A university team that teaches small-spacecraft engineering needs a small tracked rover for its field campaign. A balloon drops it from about 40 m under a parachute. Once down, it must free itself, drive off over loosened field soil, sow seed in the ground, water it and radio back a still picture of the ground ahead. No one may touch it between release and recovery.

First-year students will build it, repair it between drops and rewire it often. They have hand tools and can order work from ordinary workshops. The field is dusty, at 5 to 35 °C and without rain.

The parachute is supplied. It ends in three nylon lines, each 1 mm thick, which come together at one point above the rover.

| Need | Target or limit |
|---|---|
| Number | 1 a year |
| Length x width x height, without anything loose toward the parachute lines | at most 270 x 160 x 160 mm |
| Mass, with water and seed | at most 1.1 kg |
| Pull as the parachute opens | 50 N upward |
| Touchdown | 4 m/s on field soil |
| Hand leaning on the top | 100 N |
| Speed on firm soil | at least 0.1 m/s |
| Clearance under the body | at least 8 mm |
| Sowing | two or three 2 mm seeds at a time, at least 5 mm deep, covered |
| Water carried | at least 35 ml, none lost in the drop |
| Run on one charge | at least 30 minutes |
| Parts and outside work | at most 600 euros |

## Design

**What the drop and the field ask for**

At 1.1 kg the rover weighs 10.8 N, so the 50 N parachute pull is about five times its weight. Touchdown is harsher. If soil and tracks stop it from 4 m/s in 20 mm, the mean force is 1.1 x 4² / (2 x 0.02) = 440 N. That is 73 N on each of six road wheels, or 110 N on each of four corners.

On soil I expect the tracks to slip at about 7 N. The rover can't push a tool harder than that, so I build the digging gear for 10 N of drag.

**Three decks between two tracks**

The circuit board is 139 x 80 mm, the cells take 121 x 64 and the water box is 36 long. In one layer that makes 296 mm, over the limit. Even at 160 mm overall width, 18 mm tracks leave 124 mm between them, too little for board and cells side by side. So I stack. A closed hull would keep dust out, but it would also shut in the wiring that the students keep changing.

The decks are 2 mm phenolic laminate, 94 mm wide, with their top faces 16, 41 and 88 mm above ground. The gearbox gets the 23 mm below, and cells and board the 45 mm above. M5 threaded rods and nuts set the heights. The front pair joins all three decks, four more join the upper two, and two M5 screws clamp the tail frame between the lower two.

**Enough pull from two toy motors**

One motor for each track steers by unequal speeds and needs no steering gear. At the slip limit each sprocket needs 3.5 N x 14.45 mm = 0.051 N m. A 130-size motor running at 0.9 mN m gives 0.9 x 114.75 x 0.65 = 67 mN m through a four-stage hobby gearbox. With one 3:1 stage fewer it would give about 22 and be overloaded while digging. Stall torque is 0.26 N m, so the tracks slip before the motors stall.

Unloaded, 107 rpm on the 28.9 mm pitch diameter is 0.16 m/s. At the slip limit about 0.13 m/s is left.

**Wheels without springs**

Tracks, wheels and gearbox come as hobby kits. Each track is hooked together from 64 links and stretched about 1.6% over the wheels. Slots under the idler brackets allow 2 mm either way.

The road wheels run on 3 mm through axles in two aluminium rails. The track's middle is 23 mm outside the rail, so 73 N gives 73 x 23 / 2.65 = 630 N/mm². Soft stainless would bend. Stainless 420 hardened to 48 HRC yields at about 1,300. The output shafts overhang their bearings by 30 mm and get the same steel.

A landing on one end puts 110 N on each of its two corner wheels. Idler axles and output shafts then see about 1,020 and 1,180 N/mm², under 1,300 but only at the mean force. Three other places need more than the plain form:

- Idler brackets 1.5 mm thick would start to bend at about 36 N on the wheel. At 3 mm they hold 205 x 11.4 / (1.34 x 11.5) = 152 N.
- Rails that ended just behind the rear axle would leave the lower deck at about 116 N/mm² against roughly 100. So they run on to the gear case's lugs. Their last screws sit 23 mm ahead of the sprockets, and the deck sees 220 x 23 / 58 = 87 N/mm². The nuts there lie with a flat along the gear case.
- The gear case's two moulded lugs alone would take 136 N each. A lip on the tail frame bears on the case's sloping tail and leaves them 60 N, at most 60 x 5 / 8.3 = 36 N/mm² of the roughly 40 that ABS stands. Tape packs the lip if the print leaves a gap.

**A furrow, a few seeds and soil back on top**

Scattering seed is simpler but leaves it on the surface. Here a steel tine opens a furrow 5.4 mm wide and 8 mm deep, seed falls through a boot right behind it, and two wings draw the soil back.

A pocketed drum meters the seed. A plain gate would let out more or less with every jolt. The pocket holds about 21 mm³, enough for two or three 2 mm seeds, and a rubber wiper sweeps off the rest.

The whole seeder slides 26 mm on two 3 mm rods, which take the drag so that the servo only lifts. At 10 N on the tine, the front rod sees about 60 N/mm². The servo turns an 18-tooth pinion of 9 mm pitch radius. Rated at 0.06 N m, it gives 6.7 N. The tail lifts off at about 3.5 N (10 N of weight 48 mm behind the front road wheels, the tine 138 mm behind them), so hard ground can't stall it. The drum's servo, of the same type, has 10 N at the drum's rim.

**Keeping the water shut in**

An open tank with a valve would slop during the drop. A soft 40 ml pouch collapses as it empties and needs no vent. A peristaltic pump pinches its tube shut when it stops, so nothing siphons out. Both stand in a film-lined card box. The hose runs round the front bay to an outlet behind the seeder, in line with the row.

**Hanging level and letting go**

Two steel angles stand back to back on the top deck, almost straight above the estimated centre of mass, so the rover hangs nearly level and lands on its tracks. Three pull-pins would each need an actuator. Instead, each line passes through a nichrome coil in a ceramic bead, weighing under 1 g. A coil takes 4.8² / 4.7 = 4.9 W for up to 5.6 s.

**Power and wiring**

Four AA NiMH cells feed the controller, radio and camera. Four more feed motors, servos, pump and coils, so a stalled track can't reset the controller. With 1.9 Ah cells, the motor pack's 2 A lasts 57 minutes. The packs are charged in place through their plugs.

The motor leads snap into clips on the gear case and pass split grommets with their plugs on. The drum servo's leads hang in a loop that follows the seeder. Motors, servos, pump, coils, camera and packs all plug in at the board.

**One rover, no tooling**

A single rover can't pay for moulds, and the cost limit rules out cutting our own gears. Kits cover the running gear. The rest suits one-off work:

- Decks: drilled and routed from sheet. The notch in the middle one has 2 mm corners for the cutter.
- Anchor and idler angles: laser-cut and bent from stainless 304, 1.5 mm thick for the anchor and 3 mm for the idlers, whose axle holes are drilled after bending.
- Rails: sawn, drilled and reamed from 10 x 5 bar.
- Tail frame, guide cap, seeder, hopper lid, tank holder and camera mount: printed in PA12, with 0.2 mm of play where pieces fit.
- Drum and pinion: printed in resin, which holds the servo's fine spline.
- Axles, shafts, guide rods and spacers: cut or turned from bar, the axles and shafts then hardened.
- Tine and wiper: laser-cut from sheet, the tine then ground. The box is cut from card and folded.
- Circuit board: FR4 with four copper layers.

**Putting it together**

Gearbox, seeder with tail frame, and top deck with board are built and tried on the bench. Rails, brackets, gearbox and wheels go on the lower deck, followed by the tail, middle deck, cells and water. The top deck is then lowered on and locked by six nuts, which also open it for service. After that the hose is threaded, the tracks are stretched on and the line cutters are hung.

**Check against the brief**

- Number: met. One rover, no tooling.
- Size: met. About 240 x 140 x 120 mm over hose, pack leads and anchor.
- Mass: to be weighed. I plan for 976 g dry, but the pieces' own weights add up to about 1,022 g. That is about 1,065 g filled, 35 g under the limit, but without the board's drivers, regulators and fuses, which aren't in the model yet.
- Parachute pull: the angles hold, since one alone would see about 136 N/mm² of the 205 at which it yields. The decks and rods below them are to be tested with a hung weight.
- Release: coils and supply are aboard; burning through the lines is to be tested.
- Touchdown: not shown yet, and to be tested. At the mean force of an assumed 20 mm stop, axles and shafts hold, level or on one end, the shafts with under a tenth to spare. Nose-low, an idler bracket holds about 150 N on its wheel, against 110 N on a corner. Tail-low, there is little to spare: the lower deck reaches about 87 N/mm² against roughly 100, and the gear case's lugs up to 36 against roughly 40. The peak force is higher than the mean. Before release it has to be measured on field soil with a dummy, and these parts and the middle deck under the cells reckoned with it.
- Hand on top: to be tested. The middle deck spans 174 mm and by itself would reach about 75 N/mm² against roughly 100. It soon rests on the gear case, 0.5 mm below its tail, but still sags by several millimetres.
- Speed: met by calculation, 0.13 m/s.
- Clearance: met, 9 mm under the rails and front rod ends.
- Sowing: in loose soil the seed leaves the boot 6 mm deep, in a furrow of 8 mm. Dose and covering are to be tested. In hard ground the tail lifts and the tine won't enter.
- Water: met for the amount, 40 ml, of which about 7 ml stays in the long hose at the end. That none is lost in the drop is to be tested.
- Run time: met by calculation, 57 minutes.
- Picture: camera and radio are aboard; range to be tested. A pack lead passes 5 mm in front of the lens, near its edge, and must be tied aside.
- Cost: not costed. Kits, modules, circuit board and outside work have to be priced against the 600 euros before ordering.
- Dust and heat: 5 to 35 °C suits the cells and plastics. Dust is open: the gear case has windows over greased gears, which need covers that aren't in the model yet.

Other weak spots: the deck's nose stands 4 mm ahead of the tracks, so a step above 9 mm catches the rods or deck first. To climb more, these must move back or the idlers forward. With no position sensor, the rover steers by time and heading.

design.py (build123d, millimetres) builds the pieces and their assembly, and ends with product, the parts list, where each made piece names the folder of its shop programs. Its other words: bodies: what moves as one, the first standing still; joins: how the copies of a body hold; joints: a tree, each at 0 in the pose drawn; stops: copies that meet at the end of a range; couples: gears, screws, belts and cables; rolls: how it runs on the floor; cables: drawn only; order: each copy with the way it comes from, and how far; show: about six seconds of the product at work; along: threaded on before the wire is fixed; digs: goes into the ground; yearly: how many are made in a year; spec: the ratings, loads, sizes and flows of such a product; drives: what moves each axis; tools: tool points with their payload. Part 1 of 3:

FILE: design.py
"""Tracked seed-sowing CanSat rover. Its sizes run with x forward, y to its left and z up; HEADING then turns its nose to -y."""

import math

from build123d import *


HEADING = Rot(0, 0, -90)
RIGHT, LEFT = SIDES = (-1, 1)
UP = (Align.CENTER, Align.CENTER, Align.MIN)
DOWN = (Align.CENTER, Align.CENTER, Align.MAX)

# Fasteners: ISO 4032 nuts (across flats, height), ISO 7045 and tapping screw heads (diameter, height)
NUT = {3: (5.5, 2.4), 5: (8, 4.7)}
HEAD = {2.2: (4.2, 1.8), 2.5: (5, 2.1), 2.9: (5.6, 2.4), 3: (5.6, 2.4)}
THIN_NUT_H, LOW_HEAD_D, LOW_HEAD_H, SUNK_D = 2.5, 9, 1.5, 6.72  # ISO 4035 M5, ultra-low head M5, ISO 10642 M3
SMALL_CLEAR, M25_CLEAR, M3_CLEAR, M5_CLEAR = 2.4, 2.7, 3.4, 5.3
SMALL_PILOT, LARGE_PILOT = 1.7, 2.3  # for tapping screws 2.2 and 2.9
WASHER_T, SPRING_WASHER_T = 0.5, 0.7
LEAD_IN, PRINT_PLAY = 0.3, 0.2

# Decks; heights are those of their top faces
DECK_T, DECK_W, NOSE = 2, 94, 104
LOWER_Z, MIDDLE_Z, TOP_Z = 16, 41, 88
TOP_TAIL, MIDDLE_TAIL = -17, -80
NOTCH_X, NOTCH_W = 93, 52
DECK_CORNER_R = 2  # inside corners
ROD_Y, ROD_PAST = 43, 5  # a rod's end stands just past its nut
ROD_TOP = TOP_Z + ROD_PAST
LONG_ROD_L, UPPER_ROD_L = (TOP_Z - low + DECK_T + 2 * ROD_PAST for low in (LOWER_Z, MIDDLE_Z))
ROD_X, POST_X, SPARE_HOLE_X = (100, 64, 29, -8), -74, -17
LONG_RODS = [(ROD_X[0], side * ROD_Y) for side in SIDES]
UPPER_RODS = [(ROD_X[k], side * ROD_Y) for side, ks in ((RIGHT, (2, 3)), (LEFT, (1, 3))) for k in ks]
POSTS, POST_L = [(POST_X, side * ROD_Y) for side in SIDES], 30  # their low heads stay above the line of the tracks' tail
GROMMET_X, GROMMET_Y, GROMMET_SLOT = -34, 41, 3.4  # the motors' leads are laid in from the deck's edge
GROMMETS = [(GROMMET_X, side * GROMMET_Y) for side in SIDES]
ROD_HOLES = [(x, side * ROD_Y) for side in SIDES for x in ROD_X]

# Steel angles: parachute anchor and idler brackets
ANGLE_T, IDLER_T, ANGLE_W = 1.5, 3, 11  # each is bent round a radius of its own thickness
ANCHOR_X, ANCHOR_RISE = 2, 32
ANCHOR_EYES = [(10, M3_CLEAR), (26, 4)]
FRONT_FOOT, FRONT_FOOT_HOLES = 27.5, (8.5, 22)
REAR_FOOT, REAR_FOOT_HOLES = 14, FRONT_FOOT_HOLES[:1]
ANCHOR_SCREWS = [(ANCHOR_X + a, 0) for a in FRONT_FOOT_HOLES] + [(ANCHOR_X - a, 0) for a in REAR_FOOT_HOLES]
IDLER_FOOT, IDLER_FOOT_HOLES = 25.5, (13, 21)  # the right foot ends short of the hose
TENSION_TRAVEL = 4  # slots under the idler brackets

# Tracks
TRACK_Y, TRACK_W, BELT_T = 61, 18, 0.9
SHOE_L, SHOE_H, GROUSER_L, GROUSER_H = 4.8, 0.5, 2.2, 1.2
GUIDE_L, GUIDE_W, GUIDE_H, GUIDE_GAP = 4, 1.8, 1.4, 8.6
WINDOW_L, WINDOW_W = 3.2, 4
TRACK_LENGTHS, FIRST_HOOK = (10, 10, 8, 8, 8, 10, 10), 3  # the Tamiya set's lengths have 30, 10 or 8 links
TRACK_LINKS = sum(TRACK_LENGTHS)
TRACK_HOOKS = [FIRST_HOOK + sum(TRACK_LENGTHS[:k]) for k in range(len(TRACK_LENGTHS))]  # the links at which they hook together

# Wheels, measured outward from the inner end of the hub
END_WHEEL_D, ROAD_WHEEL_D, BAND_W, RIM_W, RIM_STEP, RIM_WALL = 28, 19, 8, 13, 1.7, 1.2
HUB_Y, HUB_D, BOSS_D, BOSS_L, DISH, IDLER_DISH, WHEEL_BLEND = 47.5, 6.4, 8, 8, 5, 3, 0.5
BAND_MID = TRACK_Y - HUB_Y
WHEEL_FACE, WHEEL_TIP = BAND_MID + BOSS_L, BAND_MID + TRACK_W / 2
SPROCKET_X, IDLER_X, END_Z = -66, 84, 26
ROAD_X, ROAD_Z = (52, 19, -24), ROAD_WHEEL_D / 2 + BELT_T + GROUSER_H
SPROCKET_TEETH, TOOTH_H, TOOTH_W, TOOTH_ROOT, TOOTH_TIP = 15, 1.6, 3, 2.4, 1.2
AXLES = [(IDLER_X, END_Z)] + [(x, ROAD_Z) for x in ROAD_X]
AXLE_D, AXLE_L, AXLE_BORE, END_PLAY = 3, 135, 3.1, 0.2  # through axles
CAP_D, CAP_L, CAP_BORE, CAP_DEPTH, DIMPLE_D, DIMPLE_DEPTH = 5, 6.5, 2.95, 4, 2, 0.8
CAP_Y = AXLE_L / 2 - CAP_DEPTH
SUPPORT_Y = 38  # outer face of rails and idler brackets
SPACER_D, SPACER_BORE, SPACER_L = 4.6, 3.2, HUB_Y - SUPPORT_Y - END_PLAY
RAIL_W, RAIL_H, RAIL_ENDS, RAIL_BEVEL = 10, 5, (-52, NOSE), 45  # they carry the road wheels' load on to the front rods, and stiffen the deck as far as the gear case's lugs
RAIL_Y, RAIL_Z = SUPPORT_Y - RAIL_W / 2, LOWER_Z - DECK_T - RAIL_H
RAIL_SCREW_X = (69, 58, 36, -14, 95, -43)  # the first three are long screws
RAIL_SCREWS = [(x, side * RAIL_Y) for x in RAIL_SCREW_X for side in SIDES]
IDLER_SCREWS = [(IDLER_X, side * (SUPPORT_Y - a)) for side in SIDES for a in IDLER_FOOT_HOLES]

# Gearbox kit, about its output axis: 34/8 x (36/12)^3 = 114.75 to 1
MODULE, PRESSURE, SHIFT, BACKLASH = 0.5, 20, 0.3, 0.06
MOTOR_TEETH, CROWN_TEETH, SMALL_TEETH, LARGE_TEETH = 8, 34, 12, 36
LAY_X = MODULE * (SMALL_TEETH + LARGE_TEETH) / 2
OUTPUT_PHASE = 180 / LARGE_TEETH
GEAR_W, COMPOUND_L, GEAR_BORE = 3, 7.3, 3.55
CROWN_Y, SECOND_Y, THIRD_Y, FINAL_Y = 1.2, 11, 15, 19
CROWN_R, CROWN_RING_R, CROWN_BACK_Y, CROWN_ROOT_Y, CROWN_TIP_Y = 9.4, 8.3, 6, 8.3, 9.4
CROWN_TOOTH = ((1, 0.4), (1.5, 0.25))  # root and tip widths at the ring's inner and outer edge
FINAL_HUB_D, FINAL_L, FINAL_BOSS_D, FINAL_BOSS_L, GRUB_Z = 10, 8, 6, 0.5, 5.5
HEX_AF, HEX_SOCKET, HEX_GRIP, HEX_BORE, HEX_END_D = 3, 3.05, 2.97, 3.52, 2.8
OUTPUT_Y, OUTPUT_L = 0.1, 62  # longer than the kit's; both sprockets are pushed on at once, and the shafts bear end to end
SOCKET_DEPTH = OUTPUT_Y + OUTPUT_L - HUB_Y
LAY_D, LAY_L, LAY_SEAT, LAY_BOSS_L = 3.5, 57, 3.52, 1.5
PRESS = 0.04  # brass in the plastic case
BUSH_SEAT, BUSH_L, PLATE_BOSS_L = 4.5, 2 * (SECOND_Y - END_PLAY), 8
EYELET_SEAT, EYELET_L, EYELET_FLANGE_D, EYELET_FLANGE_T = 5, 3.2, 7, 0.6
PLATE_T, CASE_Y, CASE_WALL_Y = 2, 30, 27.8
CASE_TAIL, CASE_FLOOR, CASE_ROOF = -13.5, LOWER_Z - END_Z, 12.5
ROOM_X, ROOM_ROOF = (-10.2, 23.5), 10.5
CASE_BOLTS, BOLT_BOSS_D, BOLT_HOLE_D, BOLT_L = [(-10.9, -6.8), (21.5, 8)], 5.2, 3.2, 66
LUG_X, LUG_Y, LUG_T, LUG_W = 10, 35, 2.5, 8
CASE_SCREWS = [(SPROCKET_X + LUG_X, side * LUG_Y) for side in SIDES]
MOTOR_X, MOTOR_Y, MOTOR_D, MOTOR_FLATS, MOTOR_L = 25.5, 11.1, 20.1, 15.1, 25  # FA-130 can
MOTOR_SHAFT_D, MOTOR_SHAFT_L, MOTOR_BOSS_D, MOTOR_BOSS_L = 2, 9.4, 6.15, 1.7
MOTOR_TAB_Y, MOTOR_TAB_Z, MOTOR_TAB_L = 6, 4.5, 3
SLEEVE_WALL, SLEEVE_PLAY = 1.5, 0.15
SLEEVE_END = MOTOR_X + MOTOR_L + SLEEVE_PLAY + SLEEVE_WALL
SLEEVE_TOP = MOTOR_FLATS / 2 + SLEEVE_PLAY + SLEEVE_WALL
CLIP_X, CLIP_Y, CLIP_L, CLIP_BORE, CLIP_MOUTH = 44, 25.3, 3, 2.6, 1.1  # the leads snap in; it takes the pull off the motor's tabs
PINION_Z, PINION_L, PINION_BORE = 2.7, 5, 1.96

# MG90S micro servo, about its output axis from the top of its gear tower
SERVO_X, SERVO_W, SERVO_Z = (-17, 5.8), 12.2, (-26.5, -4)
SERVO_LUG_X, SERVO_LUG_Z, SERVO_HOLES = (-21.7, 10.5), (-10.5, -8), (-19.6, 8.4)
SERVO_PILOT_L = 7.8
SPLINE_D, SPLINE_ROOT, SPLINE_TEETH, SPLINE_L, SPLINE_COUNTERBORE = 4.9, 4.4, 20, 3.2, 5.6

# Seeder, about the axis of its drum. It stands raised; LIFT lower, it digs 8 deep, sows behind the tine and covers the seed
DRUM_X, ROW_Y, DRUM_Z, LIFT = -105.5, 7, 50, 26  # the row lies to the left, so that the drum's servo stays behind the box
DRUM_D, DRUM_L, DRUM_BORE, DRUM_SERVO_Y, DRUM_SEAT = 12, 12, 12.8, 7.4, 11
JOURNAL_D, JOURNAL_BORE = 8, 8.3
SEED_POCKET_D, SEED_POCKET_FLOOR_D, SEED_POCKET_DEPTH = 4, 2.8, 2.4  # a hill of two or three seeds of 2; finer seed, down to 1, goes by the pinch
SEEDER_X, SEEDER_Y, SEEDER_FLOOR, SEEDER_WALL = (-9, 10.5), (-7, 9), -18, 1.5
THROAT_L, THROAT_W, SEED_RELIEF = 6.6, 8, 2.8  # behind the wiper the wall stands further from the drum than a seed is thick
WIPER_T, WIPER_W, WIPER_HEAD_W, WIPER_HEAD_H, WIPER_Z, WIPER_ROOT = 1, 7.6, 11, 3, (5.2, 18), 12
HOPPER_Y, HOPPER_THROAT, HOPPER_KNEE, HOPPER_TOP = -16, 19, 31, 35
LID_T, LID_SPIGOT, LID_SCREW_Y, LID_EAR_D = 2, 1.5, -18.5, 6
BOOT_X, BOOT_W, BOOT_WALL, BOOT_END, HEEL_Z, FUNNEL_Z = (1, 7.5), 3.4, 1, -30, -22, (-13, -7)  # the bore; its heel is open, so soil can't plug it
WING_Y, WING_T, WING_END = (3.5, 9), 1.5, -25  # two wings draw the soil back over the seed
TINE_TOP, TINE_RAKE, TINE_T, TINE_L, TINE_BEVEL = -11, 20, 1.5, 23, 35
TINE_W, TINE_HEAD_W, TINE_HEAD_L, TINE_SCREW_Y = BOOT_W + 2 * BOOT_WALL, 15, 6, 4.5
TINE_SCREWS = [(TINE_HEAD_L / 2, side * TINE_SCREW_Y) for side in SIDES]

# Lift, about the same axis: two rods take the soil's drag, and the servo only raises and lowers
GUIDE_X, GUIDE_Y, GUIDE_D, GUIDE_BORE, GUIDE_SEAT, GUIDE_DEPTH = (6.5, -5.5), 13.5, 3, 3.3, 3.2, 3
SLEEVE_W, SLEEVE_Z, FORK_H = 8, (3, HOPPER_TOP), 6
GUIDE_ROD_L = SLEEVE_Z[1] - SLEEVE_Z[0] + LIFT + 2 * GUIDE_DEPTH
LIFT_MODULE, LIFT_TEETH, LIFT_BACKLASH, RACK_X, RACK_W = 1, 18, 0.2, 4, 6.5
LIFT_R = LIFT_MODULE * LIFT_TEETH / 2
LIFT_AXIS = (DRUM_X + RACK_X - LIFT_R, ROW_Y + 25, DRUM_Z + SLEEVE_Z[0] + 3)
LIFT_PINION_Z, LIFT_PINION_SEAT = (1.7, 6.7), 4.6

# Tail frame: clamped on the two rear posts; its underside rises more steeply than the tracks' tail
BEAM_X, POST_BOSS_R, POST_TOP = (-84, MIDDLE_TAIL - 0.3), 4.5, MIDDLE_Z - DECK_T - NUT[5][1]
FRAME_TAIL, FRAME_RISE, FRAME_WALL_T, CHEEK_T = -121, 13.5, 7, 2
GRIP_X, GRIP_W, GRIP_TOP = (BEAM_X[1], SPROCKET_X + CASE_TAIL + 3), 58, MIDDLE_Z - DECK_T - PRINT_PLAY  # a lip over the gear case's tail
GRIP_RISE = END_Z + CASE_ROOF - 4 - SPROCKET_X - CASE_TAIL  # the case's tail slopes at 45 degrees: z is x plus this
CHEEK_TOP = [(-108, 29), (BEAM_X[0], POST_TOP)]
FRAME_WALL_Y = LIFT_AXIS[1] - SERVO_LUG_Z[1] - FRAME_WALL_T
SEEDER_ROOM = 1.5  # beside the shelf and the cap: the seeder passes their edges with all its play on the rods
SHELF_TAIL, SHELF_Y, SHELF_Z, FRAME_TOP = -115, ROW_Y + SEEDER_Y[1] + SEEDER_ROOM, DRUM_Z + SLEEVE_Z[0] - LIFT, DRUM_Z + SLEEVE_Z[1]
GUIDES = [(DRUM_X + x, ROW_Y + GUIDE_Y) for x in GUIDE_X]
GUIDE_CAP_T, CAP_SCREWS = 4.5, [(x, FRAME_WALL_Y + FRAME_WALL_T / 2) for x in (-99, -117)]
FRAME_PILOT_L = 10.5
TROUGH_X, TROUGH_Y, TROUGH_Z, TROUGH_T = (-68, -60), -34.5, 34, 1.5  # carries the hose over the right output shaft
WATER_X, WATER_Z, WATER_END, WATER_D, WATER_BORE = -118.5, 29, 24.5, 6, 2.4
BARB_D, BARB_L, RIDGE_D, RIDGE_L = 4.2, 9, 4.8, 3

# Box, liner and hose
BOX_X, BOX_L, BOX_W, BOX_H, CARD_T, CARD_R = -76, 36, 76, 66, 1.5, 1.5
FLAP_RELIEF, FLAP_GAP = 1, 0.2
FILM_T = 0.2
HOSE_D, HOSE_BORE, HOSE_ARCH_Z, HOSE_ARCH_R = 6, 4, 103, 12.5

# The water is shut in a soft pouch of 40 ml low in the box, and the pump pinches its way shut when it stops; about the liner's floor
TANK_Z = MIDDLE_Z + CARD_T + FILM_T
POUCH_L, POUCH_Y, POUCH_H, POUCH_R, POUCH_T = 30, (-22.5, 13.5), 41, 4, 0.3
POUCH_CAP_Y, POUCH_CAP_D, POUCH_CAP_H = -10, 12, 5
PUMP_AT, PUMP_D, PUMP_L, PUMP_HEAD_H, INLET_Z = (5, 24), 20, 51, 12, 45
ROOF_T, ROOF_W, COLLAR_H, LEG_D, LEG_FLOOR, LEAD_HOLE = 2, 66, 2.5, 9, 3, ((-9.5, 17), 9)
TANK_SCREWS = [(-9.5, side * 27.5) for side in SIDES]

# Cells (IEC HR6) in two-cell holders
CELL_D, CELL_L, CELL_PITCH, CELL_PLAY = 14.5, 50.5, 15, 0.3
HOLDER_L, HOLDER_W, HOLDER_FLOOR, HOLDER_END, HOLDER_CLIP_Z, HOLDER_RIB = 57, 31.4, 1.2, 1.5, 11.6, 0.5
CELL_Z, CONTACT_T, RIVET_D, RIVET_T, RIVET_PETALS = HOLDER_FLOOR + CELL_D / 2, 0.7, 2.4, 0.6, 5
CELL_SPRING_L = HOLDER_L - 2 * HOLDER_END - CELL_L - CONTACT_T
HOLDER_X, HOLDER_Y = (93, 29), 16.5  # their terminal ends
HOLDERS = [(x, side * HOLDER_Y) for x in HOLDER_X for side in SIDES]

# Carrier board and what stands on it
BOARD_X, BOARD_W, BOARD_T, BOARD_Z = (-51, 88), 80, 1.6, 70
BOARD_TOP = BOARD_Z + BOARD_T
BOARD_HOLE_D, BOARD_NOTCH_R = 3.2, 5
BOARD_NOTCHES = UPPER_RODS  # pass the rods' nuts
BOARD_SCREWS = [(x, side * 36) for x in (82, -1) for side in SIDES]  # the board hangs between two nuts on each
PIN_PITCH, MBED_PINS, MBED_ROWS, MBED_AT, SOCKET_H = 2.54, 20, 22.86, (-36, 0), 8.5
PIN_D, PIN_L = 0.6, 5
RADIO_PITCH, RADIO_PINS, RADIO_ROWS, RADIO_AT = 2, 10, 22, (44, 10)
XH_PITCH, VH_PITCH, PLUG_REACH, PLUG_AXIS, UPRIGHT_H = 2.5, 3.96, 11, 3.2, 9.8
# Plugs and switches: the middle of the pin row, and the turn of a mouth that faces -y at 0
PLUGS = {
    "right motor": (-16, -29, 0),
    "left motor": (-16, 29, 180),
    "right cutter": (16, -29, 0),
    "radio reset": (41, -29, 0),
    "front cutter": (77, -16.5, 90),
    "control pack": (77, -26, 90),
    "left cutter": (-44, -33, 0),
    "pump": (-44, 33, 180),
    "drum servo": (-31, -33, 0),
    "tine servo": (72, 29, 180),
    "camera": (64, 0, 90),
    "motor pack": (53, -29, 0),
}
SWITCHES = [(14, 35, 180), (34, 35, 180), (50, 35, 180)]  # motor stop, control supply and the cutters' arming
SWITCH_PITCH, POWER_PIN_D = 4.7, 1.7

# Camera
CAMERA_X, CAMERA_Z, CAMERA_W, CAMERA_H, CAMERA_T, LENS_Z = 97, 52, 20, 32, 1.2, 9
CAMERA_HOLE_Y, CAMERA_HOLE_Z = 7.5, (2.5, 29.5)
CAMERA_MOUNT_T, CAMERA_FOOT_T, CAMERA_FOOT_L = 3.5, 2.5, 18
CAMERA_SCREWS = [(83.5, side * 6) for side in SIDES]

# Tape and line cutters
TAPE_T = 0.2
CRIMP_D, CRIMP_L, COIL_D, COIL_L, COIL_OFF, COIL_TURN, SHIELD_D = 2.4, 4, 2, 8, 4, 45, 5
CUTTER_Z = -CRIMP_D / 2 - 0.02 - TAPE_T / 2


# Shapes that several pieces share

def block(x, y, z, mode=Mode.ADD):
    """A box between three pairs of coordinates."""
    with Locations((min(x), min(y), min(z))):
        Box(abs(x[1] - x[0]), abs(y[1] - y[0]), abs(z[1] - z[0]), align=Align.MIN, mode=mode)


def both(width):
    return (-width / 2, width / 2)


def section(points, plane=Plane.XZ):
    with BuildSketch(plane) as outline:
        with BuildLine():
            Polyline(*points, close=True)
        make_face()
    return outline.sketch


def at_y(y):
    """The plane of x and z at y; its normal points to -y."""
    return Plane.XZ.offset(-y)


def polar(r, angle):
    return (r * math.cos(angle), r * math.sin(angle))


def gear_outline(teeth, shift, z=0, turn=0, module=MODULE, backlash=BACKLASH):
    """Involute teeth, the first of them on +x."""
    alpha, pitch_r = math.radians(PRESSURE), module * teeth / 2
    base_r, tip_r, root_r = pitch_r * math.cos(alpha), pitch_r + module * (1 + shift), pitch_r - module * (1.25 - shift)
    thickness = module * (math.pi / 2 + 2 * shift * math.tan(alpha)) - backlash
    start_r = max(base_r, root_r)
    radii = (start_r, (start_r + tip_r) / 2, tip_r)

    def half(r):
        a = math.acos(min(base_r / r, 1))
        return thickness / 2 / pitch_r + math.tan(alpha) - alpha - math.tan(a) + a

    step, edges = 2 * math.pi / teeth, []
    for mid in (k * step + math.radians(turn) for k in range(teeth)):
        for way in (-1, 1):
            edges.append(Edge.make_three_point_arc(*[polar(r, mid + way * half(r)) for r in radii]))
            if root_r < start_r:
                edges.append(Edge.make_line(*[polar(r, mid + way * half(start_r)) for r in (root_r, start_r)]))
        edges.append(Edge.make_three_point_arc(*[polar(tip_r, mid + way * half(tip_r)) for way in (-1, 0, 1)]))
        edges.append(Edge.make_three_point_arc(*[polar(root_r, mid + a) for a in (half(start_r), step / 2, step - half(start_r))]))
    with BuildSketch(Plane.XY.offset(z)) as outline:
        add(Face(Wire(edges)))
    return outline.sketch


def hexagon(across_flats, z=0):
    with BuildSketch(Plane.XY.offset(z)) as outline:
        RegularPolygon(across_flats / 2, 6, major_radius=False)
    return outline.sketch


def spline_outline(z):
    """The servo's 20-tooth output spline."""
    points = [polar((SPLINE_D, SPLINE_ROOT)[k % 2] / 2, k * math.pi / SPLINE_TEETH) for k in range(2 * SPLINE_TEETH)]
    return section(points, Plane.XY.offset(z))


def plain_rod(d, length, align=UP, edge=LEAD_IN):
    with BuildPart() as rod:
        Cylinder(d / 2, length, align=align)
        chamfer(rod.edges().filter_by(GeomType.CIRCLE), edge)
    return rod.part


def slab(points, y, mode=Mode.ADD):
    """An outline in x and z, between two values of y."""
    extrude(section(points, at_y(min(y))), abs(y[1] - y[0]), dir=(0, 1, 0), mode=mode)


def sleeve_points(d, bore, length, edge=LEAD_IN):
    return [(bore / 2, 0), (d / 2 - edge, 0), (d / 2, edge), (d / 2, length - edge), (d / 2 - edge, length), (bore / 2, length)]


# Decks and steel angles

def deck_outline(tail_points, nose_points=()):
    """Corners anticlockwise, from the left half's; a third number is an inside radius."""
    left = [*nose_points, (NOSE, DECK_W / 2), *tail_points]
    return left + [(p[0], -p[1], *p[2:]) for p in reversed(left)]


TOP_OUTLINE = deck_outline([(TOP_TAIL, DECK_W / 2)])
GROMMET_WAY = [(GROMMET_X + way * GROMMET_SLOT / 2, y) for way in (1, -1) for y in (DECK_W / 2, GROMMET_Y)[::way]]
MIDDLE_OUTLINE = deck_outline([*GROMMET_WAY, (MIDDLE_TAIL, DECK_W / 2)], [(NOTCH_X, NOTCH_W / 2, DECK_CORNER_R), (NOSE, NOTCH_W / 2)])
LOWER_OUTLINE = deck_outline([(MIDDLE_TAIL, DECK_W / 2)])
TOP_HOLES = {M3_CLEAR: BOARD_SCREWS + ANCHOR_SCREWS, M5_CLEAR: ROD_HOLES}
MIDDLE_HOLES = {M5_CLEAR: ROD_HOLES + POSTS + GROMMETS + [(SPARE_HOLE_X, side * ROD_Y) for side in SIDES]}
LOWER_HOLES = {M3_CLEAR: RAIL_SCREWS + CASE_SCREWS, M5_CLEAR: LONG_RODS + POSTS}


def deck(outline, holes):
    with BuildPart() as plate:
        with BuildSketch() as blank:
            Polygon(*[p[:2] for p in outline], align=None)
            for x, y, r in (p for p in outline if len(p) > 2):
                fillet(blank.vertices().sort_by_distance((x, y, 0))[0], r)
            for d, places in holes.items():
                with Locations(*places):
                    Circle(d / 2, mode=Mode.SUBTRACT)
        extrude(amount=-DECK_T)
    return plate.part


def make_top_deck():
    return deck(TOP_OUTLINE, TOP_HOLES)


def make_middle_deck():
    return deck(MIDDLE_OUTLINE, MIDDLE_HOLES)


def make_lower_deck():
    with BuildPart() as plate:
        add(deck(LOWER_OUTLINE, LOWER_HOLES))
        with BuildSketch():
            with Locations(*IDLER_SCREWS):
                SlotCenterToCenter(TENSION_TRAVEL, M3_CLEAR)
        extrude(amount=-DECK_T, mode=Mode.SUBTRACT)
    return plate.part


def steel_angle(foot, foot_holes, rise, eyes, t=ANGLE_T):
    """A round-ended strip, its back on x = 0 and its foot along +x."""
    knee = 2 * t
    with BuildPart() as angle:
        with BuildSketch(Plane.XZ):
            with Locations((knee, knee)):
                Circle(knee)
                Circle(t, mode=Mode.SUBTRACT)
            Rectangle(knee, knee, align=Align.MIN, mode=Mode.INTERSECT)
        extrude(amount=ANGLE_W / 2, both=True)
        legs = ((Plane.XY, foot, [(a, M3_CLEAR) for a in foot_holes]), (Plane((0, 0, 0), (0, 0, 1), (1, 0, 0)), rise, eyes))
        for plane, length, holes in legs:
            with BuildSketch(plane):
                with Locations((knee, 0)):
                    Rectangle(length - knee - ANGLE_W / 2, ANGLE_W, align=(Align.MIN, Align.CENTER))
                with Locations((length - ANGLE_W / 2, 0)):
                    Circle(ANGLE_W / 2)
                with Locations((knee, 0)):
                    Rectangle(knee, ANGLE_W, align=(Align.MAX, Align.CENTER), mode=Mode.SUBTRACT)
                for a, d in holes:
                    with Locations((a, 0)):
                        Circle(d / 2, mode=Mode.SUBTRACT)
            extrude(amount=t)
    return angle.part


FRONT_ANCHOR = (FRONT_FOOT, FRONT_FOOT_HOLES, ANCHOR_RISE, ANCHOR_EYES)
REAR_ANCHOR = (REAR_FOOT, REAR_FOOT_HOLES, ANCHOR_RISE, ANCHOR_EYES)
IDLER_BRACKET = (IDLER_FOOT, IDLER_FOOT_HOLES, END_Z - LOWER_Z + ANGLE_W / 2, [(END_Z - LOWER_Z, AXLE_BORE)], IDLER_T)


def make_front_anchor():
    return steel_angle(*FRONT_ANCHOR)


def make_rear_anchor():
    return steel_angle(*REAR_ANCHOR)


def make_idler_bracket():
    return steel_angle(*IDLER_BRACKET)


# Running gear

def make_axle_rail():
    """Both ends are bevelled, so that it rides over a step."""
    (rear, front), run = RAIL_ENDS, RAIL_H * math.tan(math.radians(RAIL_BEVEL))
    with BuildPart() as rail:
        slab([(rear + run, 0), (front - run, 0), (front, RAIL_H), (rear, RAIL_H)], both(RAIL_W))
        with Locations(*[from_below(x, 0, 0) for x in RAIL_SCREW_X]):
            CounterSinkHole(M3_CLEAR / 2, SUNK_D / 2, counter_sink_angle=90)
        with BuildSketch(Plane.XZ):
            with Locations(*[(x, ROAD_Z - RAIL_Z) for x in ROAD_X]):
                Circle(AXLE_BORE / 2)
        extrude(amount=RAIL_W, both=True, mode=Mode.SUBTRACT)
    return rail.part


def make_axle():
    return plain_rod(AXLE_D, AXLE_L)


def make_spacer():
    with BuildPart() as spacer:
        revolve(section(sleeve_points(SPACER_D, SPACER_BORE, SPACER_L)), Axis.Z)
    return spacer.part


def make_axle_cap():
    with BuildPart() as cap:
        add(plain_rod(CAP_D, CAP_L))
        Cylinder(CAP_BORE / 2, CAP_DEPTH, align=UP, mode=Mode.SUBTRACT)
        with Locations((0, 0, CAP_L)):
            Hole(DIMPLE_D / 2, DIMPLE_DEPTH)
    return cap.part


def wheel_blank(d, dish=DISH):
    """A band that runs between the track's guides, a smaller rim to each side, and a dish in both faces."""
    rim_d = d - 2 * RIM_STEP
    with BuildPart() as wheel:
        with Locations((0, 0, BAND_MID)):
            Cylinder(d / 2, BAND_W)
            Cylinder(rim_d / 2, RIM_W)
            for way in (-1, 1):
                with Locations((0, 0, way * (RIM_W - dish) / 2)):
                    Cylinder(rim_d / 2 - RIM_WALL, dish, mode=Mode.SUBTRACT)
        fillet(wheel.edges().filter_by(GeomType.CIRCLE), WHEEL_BLEND)
        add(plain_rod(HUB_D, BAND_MID))
    return wheel.part


def free_wheel(d, dish):
    with BuildPart() as wheel:
        add(wheel_blank(d, dish))
        with Locations((0, 0, BAND_MID)):
            add(plain_rod(BOSS_D, BOSS_L))
        with Locations((0, 0, WHEEL_FACE)):
            CounterBoreHole(AXLE_BORE / 2, CAP_D / 2 + LEAD_IN, WHEEL_FACE - (CAP_Y - HUB_Y) + END_PLAY)
        Cone(AXLE_BORE / 2 + LEAD_IN, AXLE_BORE / 2, LEAD_IN, align=UP, mode=Mode.SUBTRACT)
    return wheel.part


def make_road_wheel():
    return free_wheel(ROAD_WHEEL_D, DISH)


def make_idler():
    return free_wheel(END_WHEEL_D, IDLER_DISH)


def make_sprocket():
    r = END_WHEEL_D / 2
    with BuildPart() as wheel:
        add(wheel_blank(END_WHEEL_D))
        with Locations((0, 0, BAND_MID)):
            add(plain_rod(HUB_D, WHEEL_TIP - BAND_MID, edge=0.8))
        with BuildSketch(Plane.XY.offset(BAND_MID)):
            with PolarLocations(r, SPROCKET_TEETH):
                Polygon((-0.3, -TOOTH_ROOT / 2), (TOOTH_H, -TOOTH_TIP / 2), (TOOTH_H, TOOTH_TIP / 2), (-0.3, TOOTH_ROOT / 2), align=None)
        extrude(amount=TOOTH_W / 2, both=True)
        with PolarLocations(r / 2, 3, 50):
            Cylinder(2.8, WHEEL_TIP, align=UP, mode=Mode.SUBTRACT)
        # A push fit on the 3 mm hexagon shaft
        extrude(hexagon(HEX_GRIP), SOCKET_DEPTH, mode=Mode.SUBTRACT)
        Cone(HEX_BORE / 2 + LEAD_IN, HEX_AF / 2 - 0.2, 0.8, align=UP, mode=Mode.SUBTRACT)
    return wheel.part


def track_loop(grow):
    """The line round the wheels, grow outside their bands, from the top of the sprocket forward."""
    wheels = [(SPROCKET_X, END_Z, END_WHEEL_D), (IDLER_X, END_Z, END_WHEEL_D), (ROAD_X[0], ROAD_Z, ROAD_WHEEL_D), (ROAD_X[-1], ROAD_Z, ROAD_WHEEL_D)]
    wheels = [(Vector(x, z), d / 2 + grow) for x, z, d in wheels]
    pairs = list(zip(wheels, wheels[1:] + wheels[:1]))
    normals = [Vector(polar(1, math.atan2((b - a).Y, (b - a).X) + math.acos((r - s) / (b - a).length))) for (a, r), (b, s) in pairs]
    edges = []
    for ((a, r), (b, s)), normal, following in zip(pairs, normals, normals[1:] + normals[:1]):
        edges.append(Edge.make_line(a + normal * r, b + normal * s))
        edges.append(Edge.make_tangent_arc(b + normal * s, (normal.Y, -normal.X), b + following * s))
    return edges


def track_places(phase):
    """One place a link on the pitch line, x along the track and y outward; phase 0 is a window."""
    edges = track_loop(BELT_T / 2)
    total = sum(e.length for e in edges)
    stretch = total / TRACK_LINKS - math.pi * (END_WHEEL_D + BELT_T) / SPROCKET_TEETH  # of each link; the middle tooth in mesh is centred in its window
    start = stretch * (SPROCKET_TEETH // 4) - math.radians((OUTPUT_PHASE - 90) % (360 / SPROCKET_TEETH)) * (END_WHEEL_D + BELT_T) / 2
    places = []
    for k in range(TRACK_LINKS):
        run = (start + (k + phase) * total / TRACK_LINKS) % total
        for edge in edges:
            if run <= edge.length:
                break
            run -= edge.length
        way = edge % (run / edge.length)
        places.append(Location(edge @ (run / edge.length), (0, 0, math.degrees(math.atan2(way.Y, way.X)))))
    return places


def make_track():
    links, windows = track_places(0.5), track_places(0)
    outward, inward = (Align.CENTER, Align.MIN), (Align.CENTER, Align.MAX)
    with BuildPart() as track:
        with BuildSketch():
            add(Face(Wire(track_loop(BELT_T))))
            with Locations(*links):
                Rectangle(SHOE_L, BELT_T / 2 + SHOE_H, align=outward)
                Rectangle(GROUSER_L, BELT_T / 2 + GROUSER_H, align=outward)
            add(Face(Wire(track_loop(0))), mode=Mode.SUBTRACT)
        extrude(amount=TRACK_W / 2, both=True)
        with Locations(*links), Locations(*[(0, 0, z) for z in both(GUIDE_GAP + GUIDE_W)]):
            Box(GUIDE_L, BELT_T / 2 + GUIDE_H, GUIDE_W, align=(*inward, Align.CENTER))
        with Locations(*windows):
            Box(WINDOW_L, 2 * (BELT_T + GROUSER_H), WINDOW_W, mode=Mode.SUBTRACT)
        with Locations(*[windows[k + 1] for k in TRACK_HOOKS]):
            with Locations(*[(0, 0, way * TRACK_W / 4) for way in (-1, 1)]):
                Box(SHOE_L, BELT_T / 2 + GROUSER_H - 0.3, GUIDE_W, align=(*outward, Align.CENTER))
    return track.part


# Gearbox kit

def case_outline(y):
    return section([(CASE_TAIL, CASE_FLOOR), (SLEEVE_END, CASE_FLOOR), (SLEEVE_END, SLEEVE_TOP), (MOTOR_X, SLEEVE_TOP),
                    (MOTOR_X, CASE_ROOF), (CASE_TAIL + 4, CASE_ROOF), (CASE_TAIL, CASE_ROOF - 4)], at_y(y))


def make_centre_plate():
    with BuildPart() as plate:
        extrude(case_outline(0), PLATE_T / 2, both=True)
        with Locations(Plane.XZ):
            Cylinder(BUSH_SEAT / 2 + 2, PLATE_BOSS_L)
            Hole(BUSH_SEAT / 2, PLATE_BOSS_L)
            with Locations((LAY_X, 0)):
                Hole(LAY_SEAT / 2, PLATE_T)
            with Locations(*CASE_BOLTS):
                Hole(BOLT_HOLE_D / 2, PLATE_T)
    return plate.part


def make_left_case():
    """Open below and toward the centre plate; the decks cover it."""
    inner = PLATE_T / 2
    sleeve_y = MOTOR_Y + MOTOR_D / 2 + SLEEVE_PLAY + SLEEVE_WALL
    with BuildPart() as case:
        extrude(case_outline(inner), CASE_Y - inner, dir=(0, 1, 0))
        block((MOTOR_X, SLEEVE_END), (sleeve_y, CASE_Y), (CASE_FLOOR, CASE_ROOF), Mode.SUBTRACT)
        room = [(ROOM_X[0], CASE_FLOOR), (ROOM_X[1], CASE_FLOOR), (ROOM_X[1], ROOM_ROOF), (ROOM_X[0] + 2, ROOM_ROOF), (ROOM_X[0], ROOM_ROOF - 2)]
        extrude(section(room, at_y(inner)), CASE_WALL_Y - inner, dir=(0, 1, 0), mode=Mode.SUBTRACT)
        # Windows in the roof; a key reaches the grub screw through the rear one
        for x in ((-6, 4), (7, 17)):
            block(x, (5, CASE_WALL_Y - 1), (ROOM_ROOF, CASE_ROOF), Mode.SUBTRACT)
        # The motor slides in from the centre, between the front wall and a lip
        with BuildSketch(Plane.YZ.offset(MOTOR_X)):
            with Locations((MOTOR_Y, 0)):
                Circle(MOTOR_D / 2 + SLEEVE_PLAY)
                Rectangle(MOTOR_Y, MOTOR_D, align=(Align.MAX, Align.CENTER))
            Rectangle(2 * CASE_Y, MOTOR_FLATS + 2 * SLEEVE_PLAY, mode=Mode.INTERSECT)
        extrude(amount=MOTOR_L + SLEEVE_PLAY, mode=Mode.SUBTRACT)
        with BuildSketch(Plane.YZ.offset(ROOM_X[1])):
            SlotCenterToCenter(2 * MOTOR_Y, MOTOR_BOSS_D + 0.1)
        extrude(amount=MOTOR_X - ROOM_X[1], mode=Mode.SUBTRACT)
        block((SLEEVE_END - 10, SLEEVE_END), (0, MOTOR_Y + MOTOR_TAB_Y + 2), (-5.4, CASE_ROOF), Mode.SUBTRACT)
        # Bosses for the bolts, the lay shaft and the eyelet
        with BuildSketch(at_y(inner)):
            with Locations(*CASE_BOLTS):
                Circle(BOLT_BOSS_D / 2)
        extrude(amount=inner - CASE_Y)
        with Locations(at_y(CASE_Y)):
            with Locations((LAY_X, 0)):
                Cylinder(HUB_D / 2, CASE_Y - THIRD_Y - COMPOUND_L - END_PLAY, align=UP)
                Cylinder(HUB_D / 2, LAY_BOSS_L, align=DOWN)
            Cylinder(EYELET_SEAT / 2 + 2, CASE_WALL_Y + EYELET_L - CASE_Y, align=DOWN)
            Cylinder(EYELET_SEAT / 2, 2 * EYELET_L, mode=Mode.SUBTRACT)
            with Locations(*CASE_BOLTS):
                Cylinder(BOLT_HOLE_D / 2, CASE_Y, align=UP, mode=Mode.SUBTRACT)
        with Locations(at_y(LAY_L / 2 + END_PLAY)), Locations((LAY_X, 0)):
            Cylinder(LAY_SEAT / 2, 10, align=UP, mode=Mode.SUBTRACT)
        with BuildSketch(Plane.YZ.offset(CLIP_X)), Locations((CLIP_Y, MOTOR_TAB_Z)):
            Circle(CLIP_BORE)
            Rectangle(CLIP_Y - sleeve_y + 0.5, 2 * CLIP_BORE, align=(Align.MAX, Align.CENTER))
            Circle(CLIP_BORE / 2, mode=Mode.SUBTRACT)
            Rectangle(CLIP_BORE, CLIP_MOUTH, align=(Align.MIN, Align.CENTER), mode=Mode.SUBTRACT)
        extrude(amount=CLIP_L)
        with BuildSketch(Plane.XY.offset(CASE_FLOOR)):
            with Locations((LUG_X, LUG_Y)):
                Circle(LUG_W / 2)
                Rectangle(LUG_W, LUG_Y - CASE_Y, align=(Align.CENTER, Align.MAX))
                Circle(M3_CLEAR / 2, mode=Mode.SUBTRACT)
        extrude(amount=LUG_T)
    return case.part


def make_right_case():
    with BuildPart() as case:
        add(mirror(make_left_case(), Plane.XZ, mode=Mode.PRIVATE))
    return case.part


def make_crown_gear():
    back, root, tip, end = (y - CROWN_Y for y in (CROWN_BACK_Y, CROWN_ROOT_Y, CROWN_TIP_Y, THIRD_Y - END_PLAY))
    floor = root - 0.5
    with BuildPart() as tooth:
        for r, (foot, top) in zip((CROWN_RING_R, CROWN_R - 0.05), CROWN_TOOTH):
            with BuildSketch(Plane.YZ.offset(r)):
                Polygon((-foot / 2, root), (foot / 2, root), (top / 2, tip), (-top / 2, tip), align=None)
        loft()
    with BuildPart() as gear:
        revolve(section([(0, 0), (HUB_D / 2, 0), (HUB_D / 2, back), (CROWN_R, back), (CROWN_R, root),
                         (CROWN_RING_R - 0.2, root), (CROWN_RING_R - 0.7, floor), (0, floor)]), Axis.Z)
        with PolarLocations(0, CROWN_TEETH, 180 / CROWN_TEETH):
            add(tooth.part)
        extrude(gear_outline(SMALL_TEETH, SHIFT, floor), end - floor)
        Cylinder(GEAR_BORE / 2, end, align=UP, mode=Mode.SUBTRACT)
    return gear.part


def make_gear_wheel():
    """Wheel and pinion in one moulding."""
    with BuildPart() as gear:
        extrude(gear_outline(LARGE_TEETH, -SHIFT, turn=OUTPUT_PHASE), GEAR_W)
        extrude(gear_outline(SMALL_TEETH, SHIFT, GEAR_W), COMPOUND_L - GEAR_W)
        Cylinder(GEAR_BORE / 2, COMPOUND_L, align=UP, mode=Mode.SUBTRACT)
    return gear.part


def make_final_gear():
    with BuildPart() as gear:
        extrude(gear_outline(LARGE_TEETH, -SHIFT), GEAR_W)
        Cylinder(FINAL_HUB_D / 2, FINAL_L, align=UP)
        Cylinder(FINAL_BOSS_D / 2, FINAL_BOSS_L, align=DOWN)
        extrude(hexagon(HEX_SOCKET, -FINAL_BOSS_L), FINAL_L + FINAL_BOSS_L, mode=Mode.SUBTRACT)
        with Locations(Plane.XZ), Locations((0, GRUB_Z)):
            Cylinder(1.5, FINAL_HUB_D / 2, align=UP, mode=Mode.SUBTRACT)  # M3
    return gear.part


def make_motor_pinion():
    with BuildPart() as gear:
        extrude(gear_outline(MOTOR_TEETH, SHIFT), PINION_L)
        Cylinder(PINION_BORE / 2, PINION_L, align=UP, mode=Mode.SUBTRACT)
    return gear.part


def make_output_shaft():
    with BuildPart() as shaft:
        extrude(hexagon(HEX_AF), OUTPUT_L)
        add(plain_rod(HEX_AF + 1, OUTPUT_L, edge=(HEX_AF + 1 - HEX_END_D) / 2), mode=Mode.INTERSECT)
    return shaft.part


def make_lay_shaft():
    return plain_rod(LAY_D, LAY_L)


EYELET_PROFILE = [(EYELET_FLANGE_D / 2, -EYELET_FLANGE_T), (EYELET_FLANGE_D / 2, 0), ((EYELET_SEAT + PRESS) / 2, 0),
                  ((EYELET_SEAT + PRESS) / 2, EYELET_L - LEAD_IN), ((EYELET_SEAT + PRESS) / 2 - LEAD_IN, EYELET_L)]
BUSH_PROFILE = [((BUSH_SEAT + PRESS) / 2, -BUSH_L / 2), ((BUSH_SEAT + PRESS) / 2, BUSH_L / 2 - 0.2), ((BUSH_SEAT + PRESS) / 2 - 0.2, BUSH_L / 2)]


def bearing_sleeve(profile):
    with BuildPart() as sleeve:
        revolve(section([(HEX_BORE / 2, profile[0][1]), *profile, (HEX_BORE / 2, profile[-1][1])]), Axis.Z)
    return sleeve.part


def make_eyelet():
    return bearing_sleeve(EYELET_PROFILE)


def make_centre_bush():
    return bearing_sleeve(BUSH_PROFILE)


def make_motor():
    with BuildPart() as motor:
        with BuildSketch():
            Circle(MOTOR_D / 2)
            Rectangle(MOTOR_D, MOTOR_FLATS, mode=Mode.INTERSECT)
        extrude(amount=-MOTOR_L)
        Cylinder(MOTOR_BOSS_D / 2, MOTOR_BOSS_L, align=UP)
        with Locations((0, 0, -MOTOR_L)):
            Cylinder(5, 2, align=DOWN)
            with Locations(*[(way * MOTOR_TAB_Y, MOTOR_TAB_Z) for way in (-1, 1)]):
                Box(1.6, 0.4, MOTOR_TAB_L, align=DOWN)
        with Locations((0, 0, MOTOR_BOSS_L)):
            Hole(MOTOR_SHAFT_D / 2 + 0.02, MOTOR_L + MOTOR_BOSS_L + 1)
        with Locations((0, 0, -3)):
            Cylinder(6.8, 14, align=DOWN, mode=Mode.SUBTRACT)
    return motor.part


def make_motor_rotor():
    with BuildPart() as rotor:
        with Locations((0, 0, MOTOR_SHAFT_L)):
            Cylinder(MOTOR_SHAFT_D / 2, MOTOR_SHAFT_L + MOTOR_L, align=DOWN)
        with Locations((0, 0, -3.2)):
            Cylinder(6.5, 13.6, align=DOWN)
    return rotor.part


# Tine and seeder

def make_servo():
    with BuildPart() as servo:
        block(SERVO_X, both(SERVO_W), SERVO_Z)
        block(SERVO_LUG_X, both(SERVO_W), SERVO_LUG_Z)
        Cylinder(SERVO_X[1] - 0.1, -SERVO_Z[1], align=DOWN)
        with Locations((-7, 0)):
            Cylinder(2.8, -SERVO_Z[1], align=DOWN)
        with Locations(*[(x, 0) for x in SERVO_HOLES]):
            Hole(1.2)
        Hole(SPLINE_D / 2 + 0.05, 6)
    return servo.part


def make_servo_output():
    with BuildPart() as output:
        extrude(spline_outline(0), SPLINE_L)
        Cylinder(SPLINE_D / 2, 6, align=DOWN)
        with Locations((0, 0, SPLINE_L)):
            Hole(1.25, 6)  # M2.5
    return output.part


def spline_socket(seat, face):
    """Cuts the spline, and the seat of its screw, in a piece that stands about the servo's origin."""
    extrude(spline_outline(0), SPLINE_L, mode=Mode.SUBTRACT)
    with Locations((0, 0, face)):
        CounterBoreHole(M25_CLEAR / 2, SPLINE_COUNTERBORE / 2, face - seat)


def make_tine():
    """Its back lies on z = 0 and its point looks along +x."""
    run = TINE_T / math.tan(math.radians(TINE_BEVEL))
    with BuildPart() as tine:
        with BuildSketch():
            Rectangle(TINE_HEAD_L, TINE_HEAD_W, align=(Align.MIN, Align.CENTER))
            Rectangle(TINE_L, TINE_W, align=(Align.MIN, Align.CENTER))
            with Locations(*TINE_SCREWS):
                Circle(SMALL_CLEAR / 2, mode=Mode.SUBTRACT)
        extrude(amount=TINE_T)
        slab([(TINE_L, 0), (TINE_L, TINE_T), (TINE_L - run, 0)], both(TINE_W), Mode.SUBTRACT)
    return tine.part


def tine_back(z):
    """The point at z on the raked face that bears the tine."""
    return (SEEDER_X[1] + (TINE_TOP - z) * math.tan(math.radians(TINE_RAKE)), z)


TINE_SEAT = Location((SEEDER_X[1], 0, TINE_TOP), (0, 90 - TINE_RAKE, 0))
WIPER_X = THROAT_L / 2 + WIPER_T


def seed_way():
    """Hopper and throat; and, behind the wiper, the relief, funnel and boot."""
    rear, front = SEEDER_X[0] + SEEDER_WALL, SEEDER_X[1] - SEEDER_WALL
    right, left = HOPPER_Y + SEEDER_WALL, SEEDER_Y[1] - SEEDER_WALL
    relief, edge, half = DRUM_D / 2 + SEED_RELIEF, THROAT_L / 2, THROAT_W / 2
    side_view = [(0, 0), (-edge, WIPER_Z[0]), (rear, WIPER_Z[1]), (rear, HOPPER_TOP), (front, HOPPER_TOP), (front, HOPPER_KNEE), (WIPER_X, HOPPER_THROAT),
                 (WIPER_X, WIPER_ROOT), (relief, WIPER_ROOT), (relief, FUNNEL_Z[1]), (BOOT_X[1], SEEDER_FLOOR), (BOOT_X[1], BOOT_END),
                 (BOOT_X[0] - BOOT_WALL, BOOT_END), (BOOT_X[0] - BOOT_WALL, HEEL_Z), (BOOT_X[0], HEEL_Z), (BOOT_X[0], FUNNEL_Z[0]), (-edge, -WIPER_Z[0])]
    lower = [(BOOT_W / 2, BOOT_END), (BOOT_W / 2, FUNNEL_Z[0]), (half, FUNNEL_Z[1]), (half, HOPPER_THROAT)]
    end_view = [*lower, (left, HOPPER_KNEE), (left, HOPPER_TOP), (right, HOPPER_TOP), (right, HOPPER_KNEE), *[(-y, z) for y, z in reversed(lower)]]
    with BuildPart() as way:
        slab(side_view, (HOPPER_Y, SEEDER_Y[1]))
        extrude(section(end_view, Plane.YZ), SEEDER_X[1], both=True, mode=Mode.INTERSECT)
    return way.part


def rack_outline():
    """Teeth toward -x; a gap lies at the pinion's height."""
    pitch, slope = math.pi * LIFT_MODULE, math.tan(math.radians(PRESSURE))
    root, tip = RACK_X + 1.25 * LIFT_MODULE, RACK_X - LIFT_MODULE
    half = lambda x: pitch / 4 + (x - RACK_X) * slope
    first = LIFT_AXIS[2] - DRUM_Z - pitch / 2
    middles = [first + k * pitch for k in range(int((SLEEVE_Z[1] - half(root) - first) / pitch) + 1)]
    teeth = [(x, z + way * half(x)) for z in middles for x, way in ((root, -1), (tip, -1), (tip, 1), (root, 1))]
    return [(root, SLEEVE_Z[0]), *teeth, (root, SLEEVE_Z[1]), (SEEDER_X[1], SLEEVE_Z[1]), (SEEDER_X[1], SLEEVE_Z[0])]

def make_seeder():
    """Hopper, drum housing, boot, covering wings, guide sleeve and rack in one."""
    rear, front = SEEDER_X
    lug_y, sleeve_y = SERVO_LUG_Z[1] - DRUM_SERVO_Y, GUIDE_Y + SLEEVE_W / 2
    with BuildPart() as seeder:
        slab([(rear, SEEDER_FLOOR), tine_back(SEEDER_FLOOR), (front, TINE_TOP), (front, HOPPER_TOP), (rear, HOPPER_TOP)], SEEDER_Y)
        flare = [(SEEDER_Y[0], HOPPER_THROAT), (SEEDER_Y[0], HOPPER_TOP), (HOPPER_Y, HOPPER_TOP), (HOPPER_Y, HOPPER_KNEE - SEEDER_WALL)]
        extrude(section(flare, Plane.YZ.offset(rear)), front - rear, dir=(1, 0, 0))
        with Locations((0, LID_SCREW_Y, HOPPER_TOP)):
            Cylinder(LID_EAR_D / 2, 8, align=DOWN)
            Hole(SMALL_PILOT / 2, 6)
        # Boot and wings
        heel = BOOT_X[0] - BOOT_WALL
        slab([(heel, SEEDER_FLOOR), (heel, BOOT_END), tine_back(BOOT_END), tine_back(SEEDER_FLOOR)], both(TINE_W))
        for side in SIDES:
            wing = [(rear, WING_Y[0]), (heel, WING_Y[1]), (heel, WING_Y[1] - WING_T), (rear, WING_Y[0] - WING_T)]
            extrude(section([(x, side * y) for x, y in wing], Plane.XY.offset(WING_END)), SEEDER_FLOOR - WING_END, dir=(0, 0, 1))
        # Posts for the servo
        for z, way in zip(SERVO_X, (1, -1)):
            block(both(SERVO_W), (lug_y, SEEDER_Y[0]), (way * PRINT_PLAY - z, way * SERVO_W / 2 - z))
        # A long sleeve on the front rod, a slotted fork on the rear one, and the rack
        block((GUIDE_X[0] - SLEEVE_W / 2, front), (SEEDER_Y[1], sleeve_y), SLEEVE_Z)
        block((rear, front), (SEEDER_Y[1], sleeve_y), (SLEEVE_Z[0], SLEEVE_Z[0] + FORK_H))
        slab(rack_outline(), (sleeve_y, sleeve_y + RACK_W))
        with BuildSketch(Plane.XY.offset(SLEEVE_Z[0])):
            with Locations((GUIDE_X[0], GUIDE_Y)):
                Circle(GUIDE_BORE / 2)
            with Locations((GUIDE_X[1], GUIDE_Y)):
                SlotCenterToCenter(0.6, GUIDE_BORE)
        extrude(amount=SLEEVE_Z[1] - SLEEVE_Z[0], mode=Mode.SUBTRACT)
        with Locations(*[(x, GUIDE_Y, z) for x, z in zip(GUIDE_X, (SLEEVE_Z[1], SLEEVE_Z[0] + FORK_H))]):
            Cone(GUIDE_BORE / 2, GUIDE_BORE / 2 + 2 * LEAD_IN, 2 * LEAD_IN, align=DOWN, mode=Mode.SUBTRACT)
        # Seed way, the slot for the wiper's head, and the drum's bore and bearing
        add(seed_way(), mode=Mode.SUBTRACT)
        block((WIPER_X - WIPER_T - PRINT_PLAY, WIPER_X), both(WIPER_HEAD_W + 2 * PRINT_PLAY), (WIPER_Z[1] - WIPER_HEAD_H, HOPPER_TOP), Mode.SUBTRACT)
        with Locations(at_y(DRUM_BORE / 2)):
            Cylinder(DRUM_BORE / 2, DRUM_BORE / 2 - lug_y, align=UP, mode=Mode.SUBTRACT)
            Cylinder(JOURNAL_BORE / 2, SEEDER_Y[1] - DRUM_BORE / 2, align=DOWN, mode=Mode.SUBTRACT)
        with Locations(at_y(lug_y)), Locations(*[(0, -z) for z in SERVO_HOLES]):
            Hole(SMALL_PILOT / 2, SERVO_PILOT_L)
        with Locations(TINE_SEAT), Locations(*TINE_SCREWS):
            Hole(SMALL_PILOT / 2, 6)
    return seeder.part


def make_wiper():
    """A rubber lip that sweeps back the seed that stands out of the pocket, and bends aside for one that is caught; its tip looks along -y."""
    with BuildPart() as wiper:
        with BuildSketch():
            Rectangle(WIPER_HEAD_W, WIPER_HEAD_H, align=(Align.CENTER, Align.MAX))
            Rectangle(WIPER_W, WIPER_Z[1] - WIPER_Z[0], align=(Align.CENTER, Align.MAX))
        extrude(amount=WIPER_T)
    return wiper.part


def make_hopper_lid():
    inset = SEEDER_WALL + PRINT_PLAY
    with BuildPart() as lid:
        block((SEEDER_X[0] + inset, SEEDER_X[1] - inset), (HOPPER_Y + inset, SEEDER_Y[1] - inset), (-LID_SPIGOT, 0))
        chamfer(lid.edges().group_by(Axis.Z)[0], LEAD_IN)
        block(SEEDER_X, (HOPPER_Y, SEEDER_Y[1]), (0, LID_T))
        with Locations((0, LID_SCREW_Y, LID_T)):
            Cylinder(LID_EAR_D / 2, LID_T, align=DOWN)
            Hole(SMALL_CLEAR / 2)
    return lid.part


def make_seed_drum():
    """About the servo's origin; the pocket looks along -x."""
    face = DRUM_SERVO_Y + SEEDER_Y[1]
    with BuildPart() as drum:
        with Locations((0, 0, DRUM_SERVO_Y - DRUM_L / 2)):
            add(plain_rod(DRUM_D, DRUM_L))
        with Locations((0, 0, END_PLAY)):
            add(plain_rod(JOURNAL_D, face - END_PLAY))
        spline_socket(DRUM_SEAT, face)
        with Locations(Plane.YZ.offset(-DRUM_D / 2)), Locations((0, DRUM_SERVO_Y)):
            Cone(SEED_POCKET_D / 2, SEED_POCKET_FLOOR_D / 2, SEED_POCKET_DEPTH, align=UP, mode=Mode.SUBTRACT)
    return drum.part


def make_lift_pinion():
    """About the servo's origin; a tooth looks along +y."""
    back, face = LIFT_PINION_Z
    with BuildPart() as pinion:
        extrude(gear_outline(LIFT_TEETH, 0, back, 90, LIFT_MODULE, LIFT_BACKLASH), face - back)
        with Locations((0, 0, END_PLAY)):
            Cylinder(JOURNAL_D / 2, back, align=UP)
        spline_socket(LIFT_PINION_SEAT, face)
    return pinion.part


def make_guide_rod():
    return plain_rod(GUIDE_D, GUIDE_ROD_L)


def guide_seats(face):
    """Blind seats for the rods, from a plane that looks out of the piece."""
    with Locations(*[Plane((x, y, face.origin.Z), z_dir=face.z_dir) for x, y in GUIDES]):
        CounterSinkHole(GUIDE_SEAT / 2, GUIDE_SEAT / 2 + LEAD_IN, GUIDE_DEPTH, 90)


def make_guide_cap():
    """Holds the rods' upper ends, and stops the seeder as it rises."""
    with BuildPart() as cap:
        block((FRAME_TAIL, DRUM_X + SEEDER_X[1]), (SHELF_Y, FRAME_WALL_Y + FRAME_WALL_T), (0, GUIDE_CAP_T))
        fillet(cap.edges().filter_by(Axis.Z).group_by(Axis.Y)[0], 2)
        guide_seats(Plane((0, 0, 0), z_dir=(0, 0, -1)))
        with Locations(*[(x, y, GUIDE_CAP_T) for x, y in CAP_SCREWS]):
            Hole(M3_CLEAR / 2)
    return cap.part


def hose_barb(length):
    """For hose of 4 bore, from z = 0 upward."""
    with BuildPart() as barb:
        Cylinder(BARB_D / 2, length - RIDGE_L, align=UP)
        with Locations((0, 0, length)):
            Cone(RIDGE_D / 2, HOSE_BORE / 2, RIDGE_L, align=DOWN)
    return barb.part


def frame_underside(x):
    return (x, LOWER_Z + (BEAM_X[0] - x) * math.tan(math.radians(FRAME_RISE)))
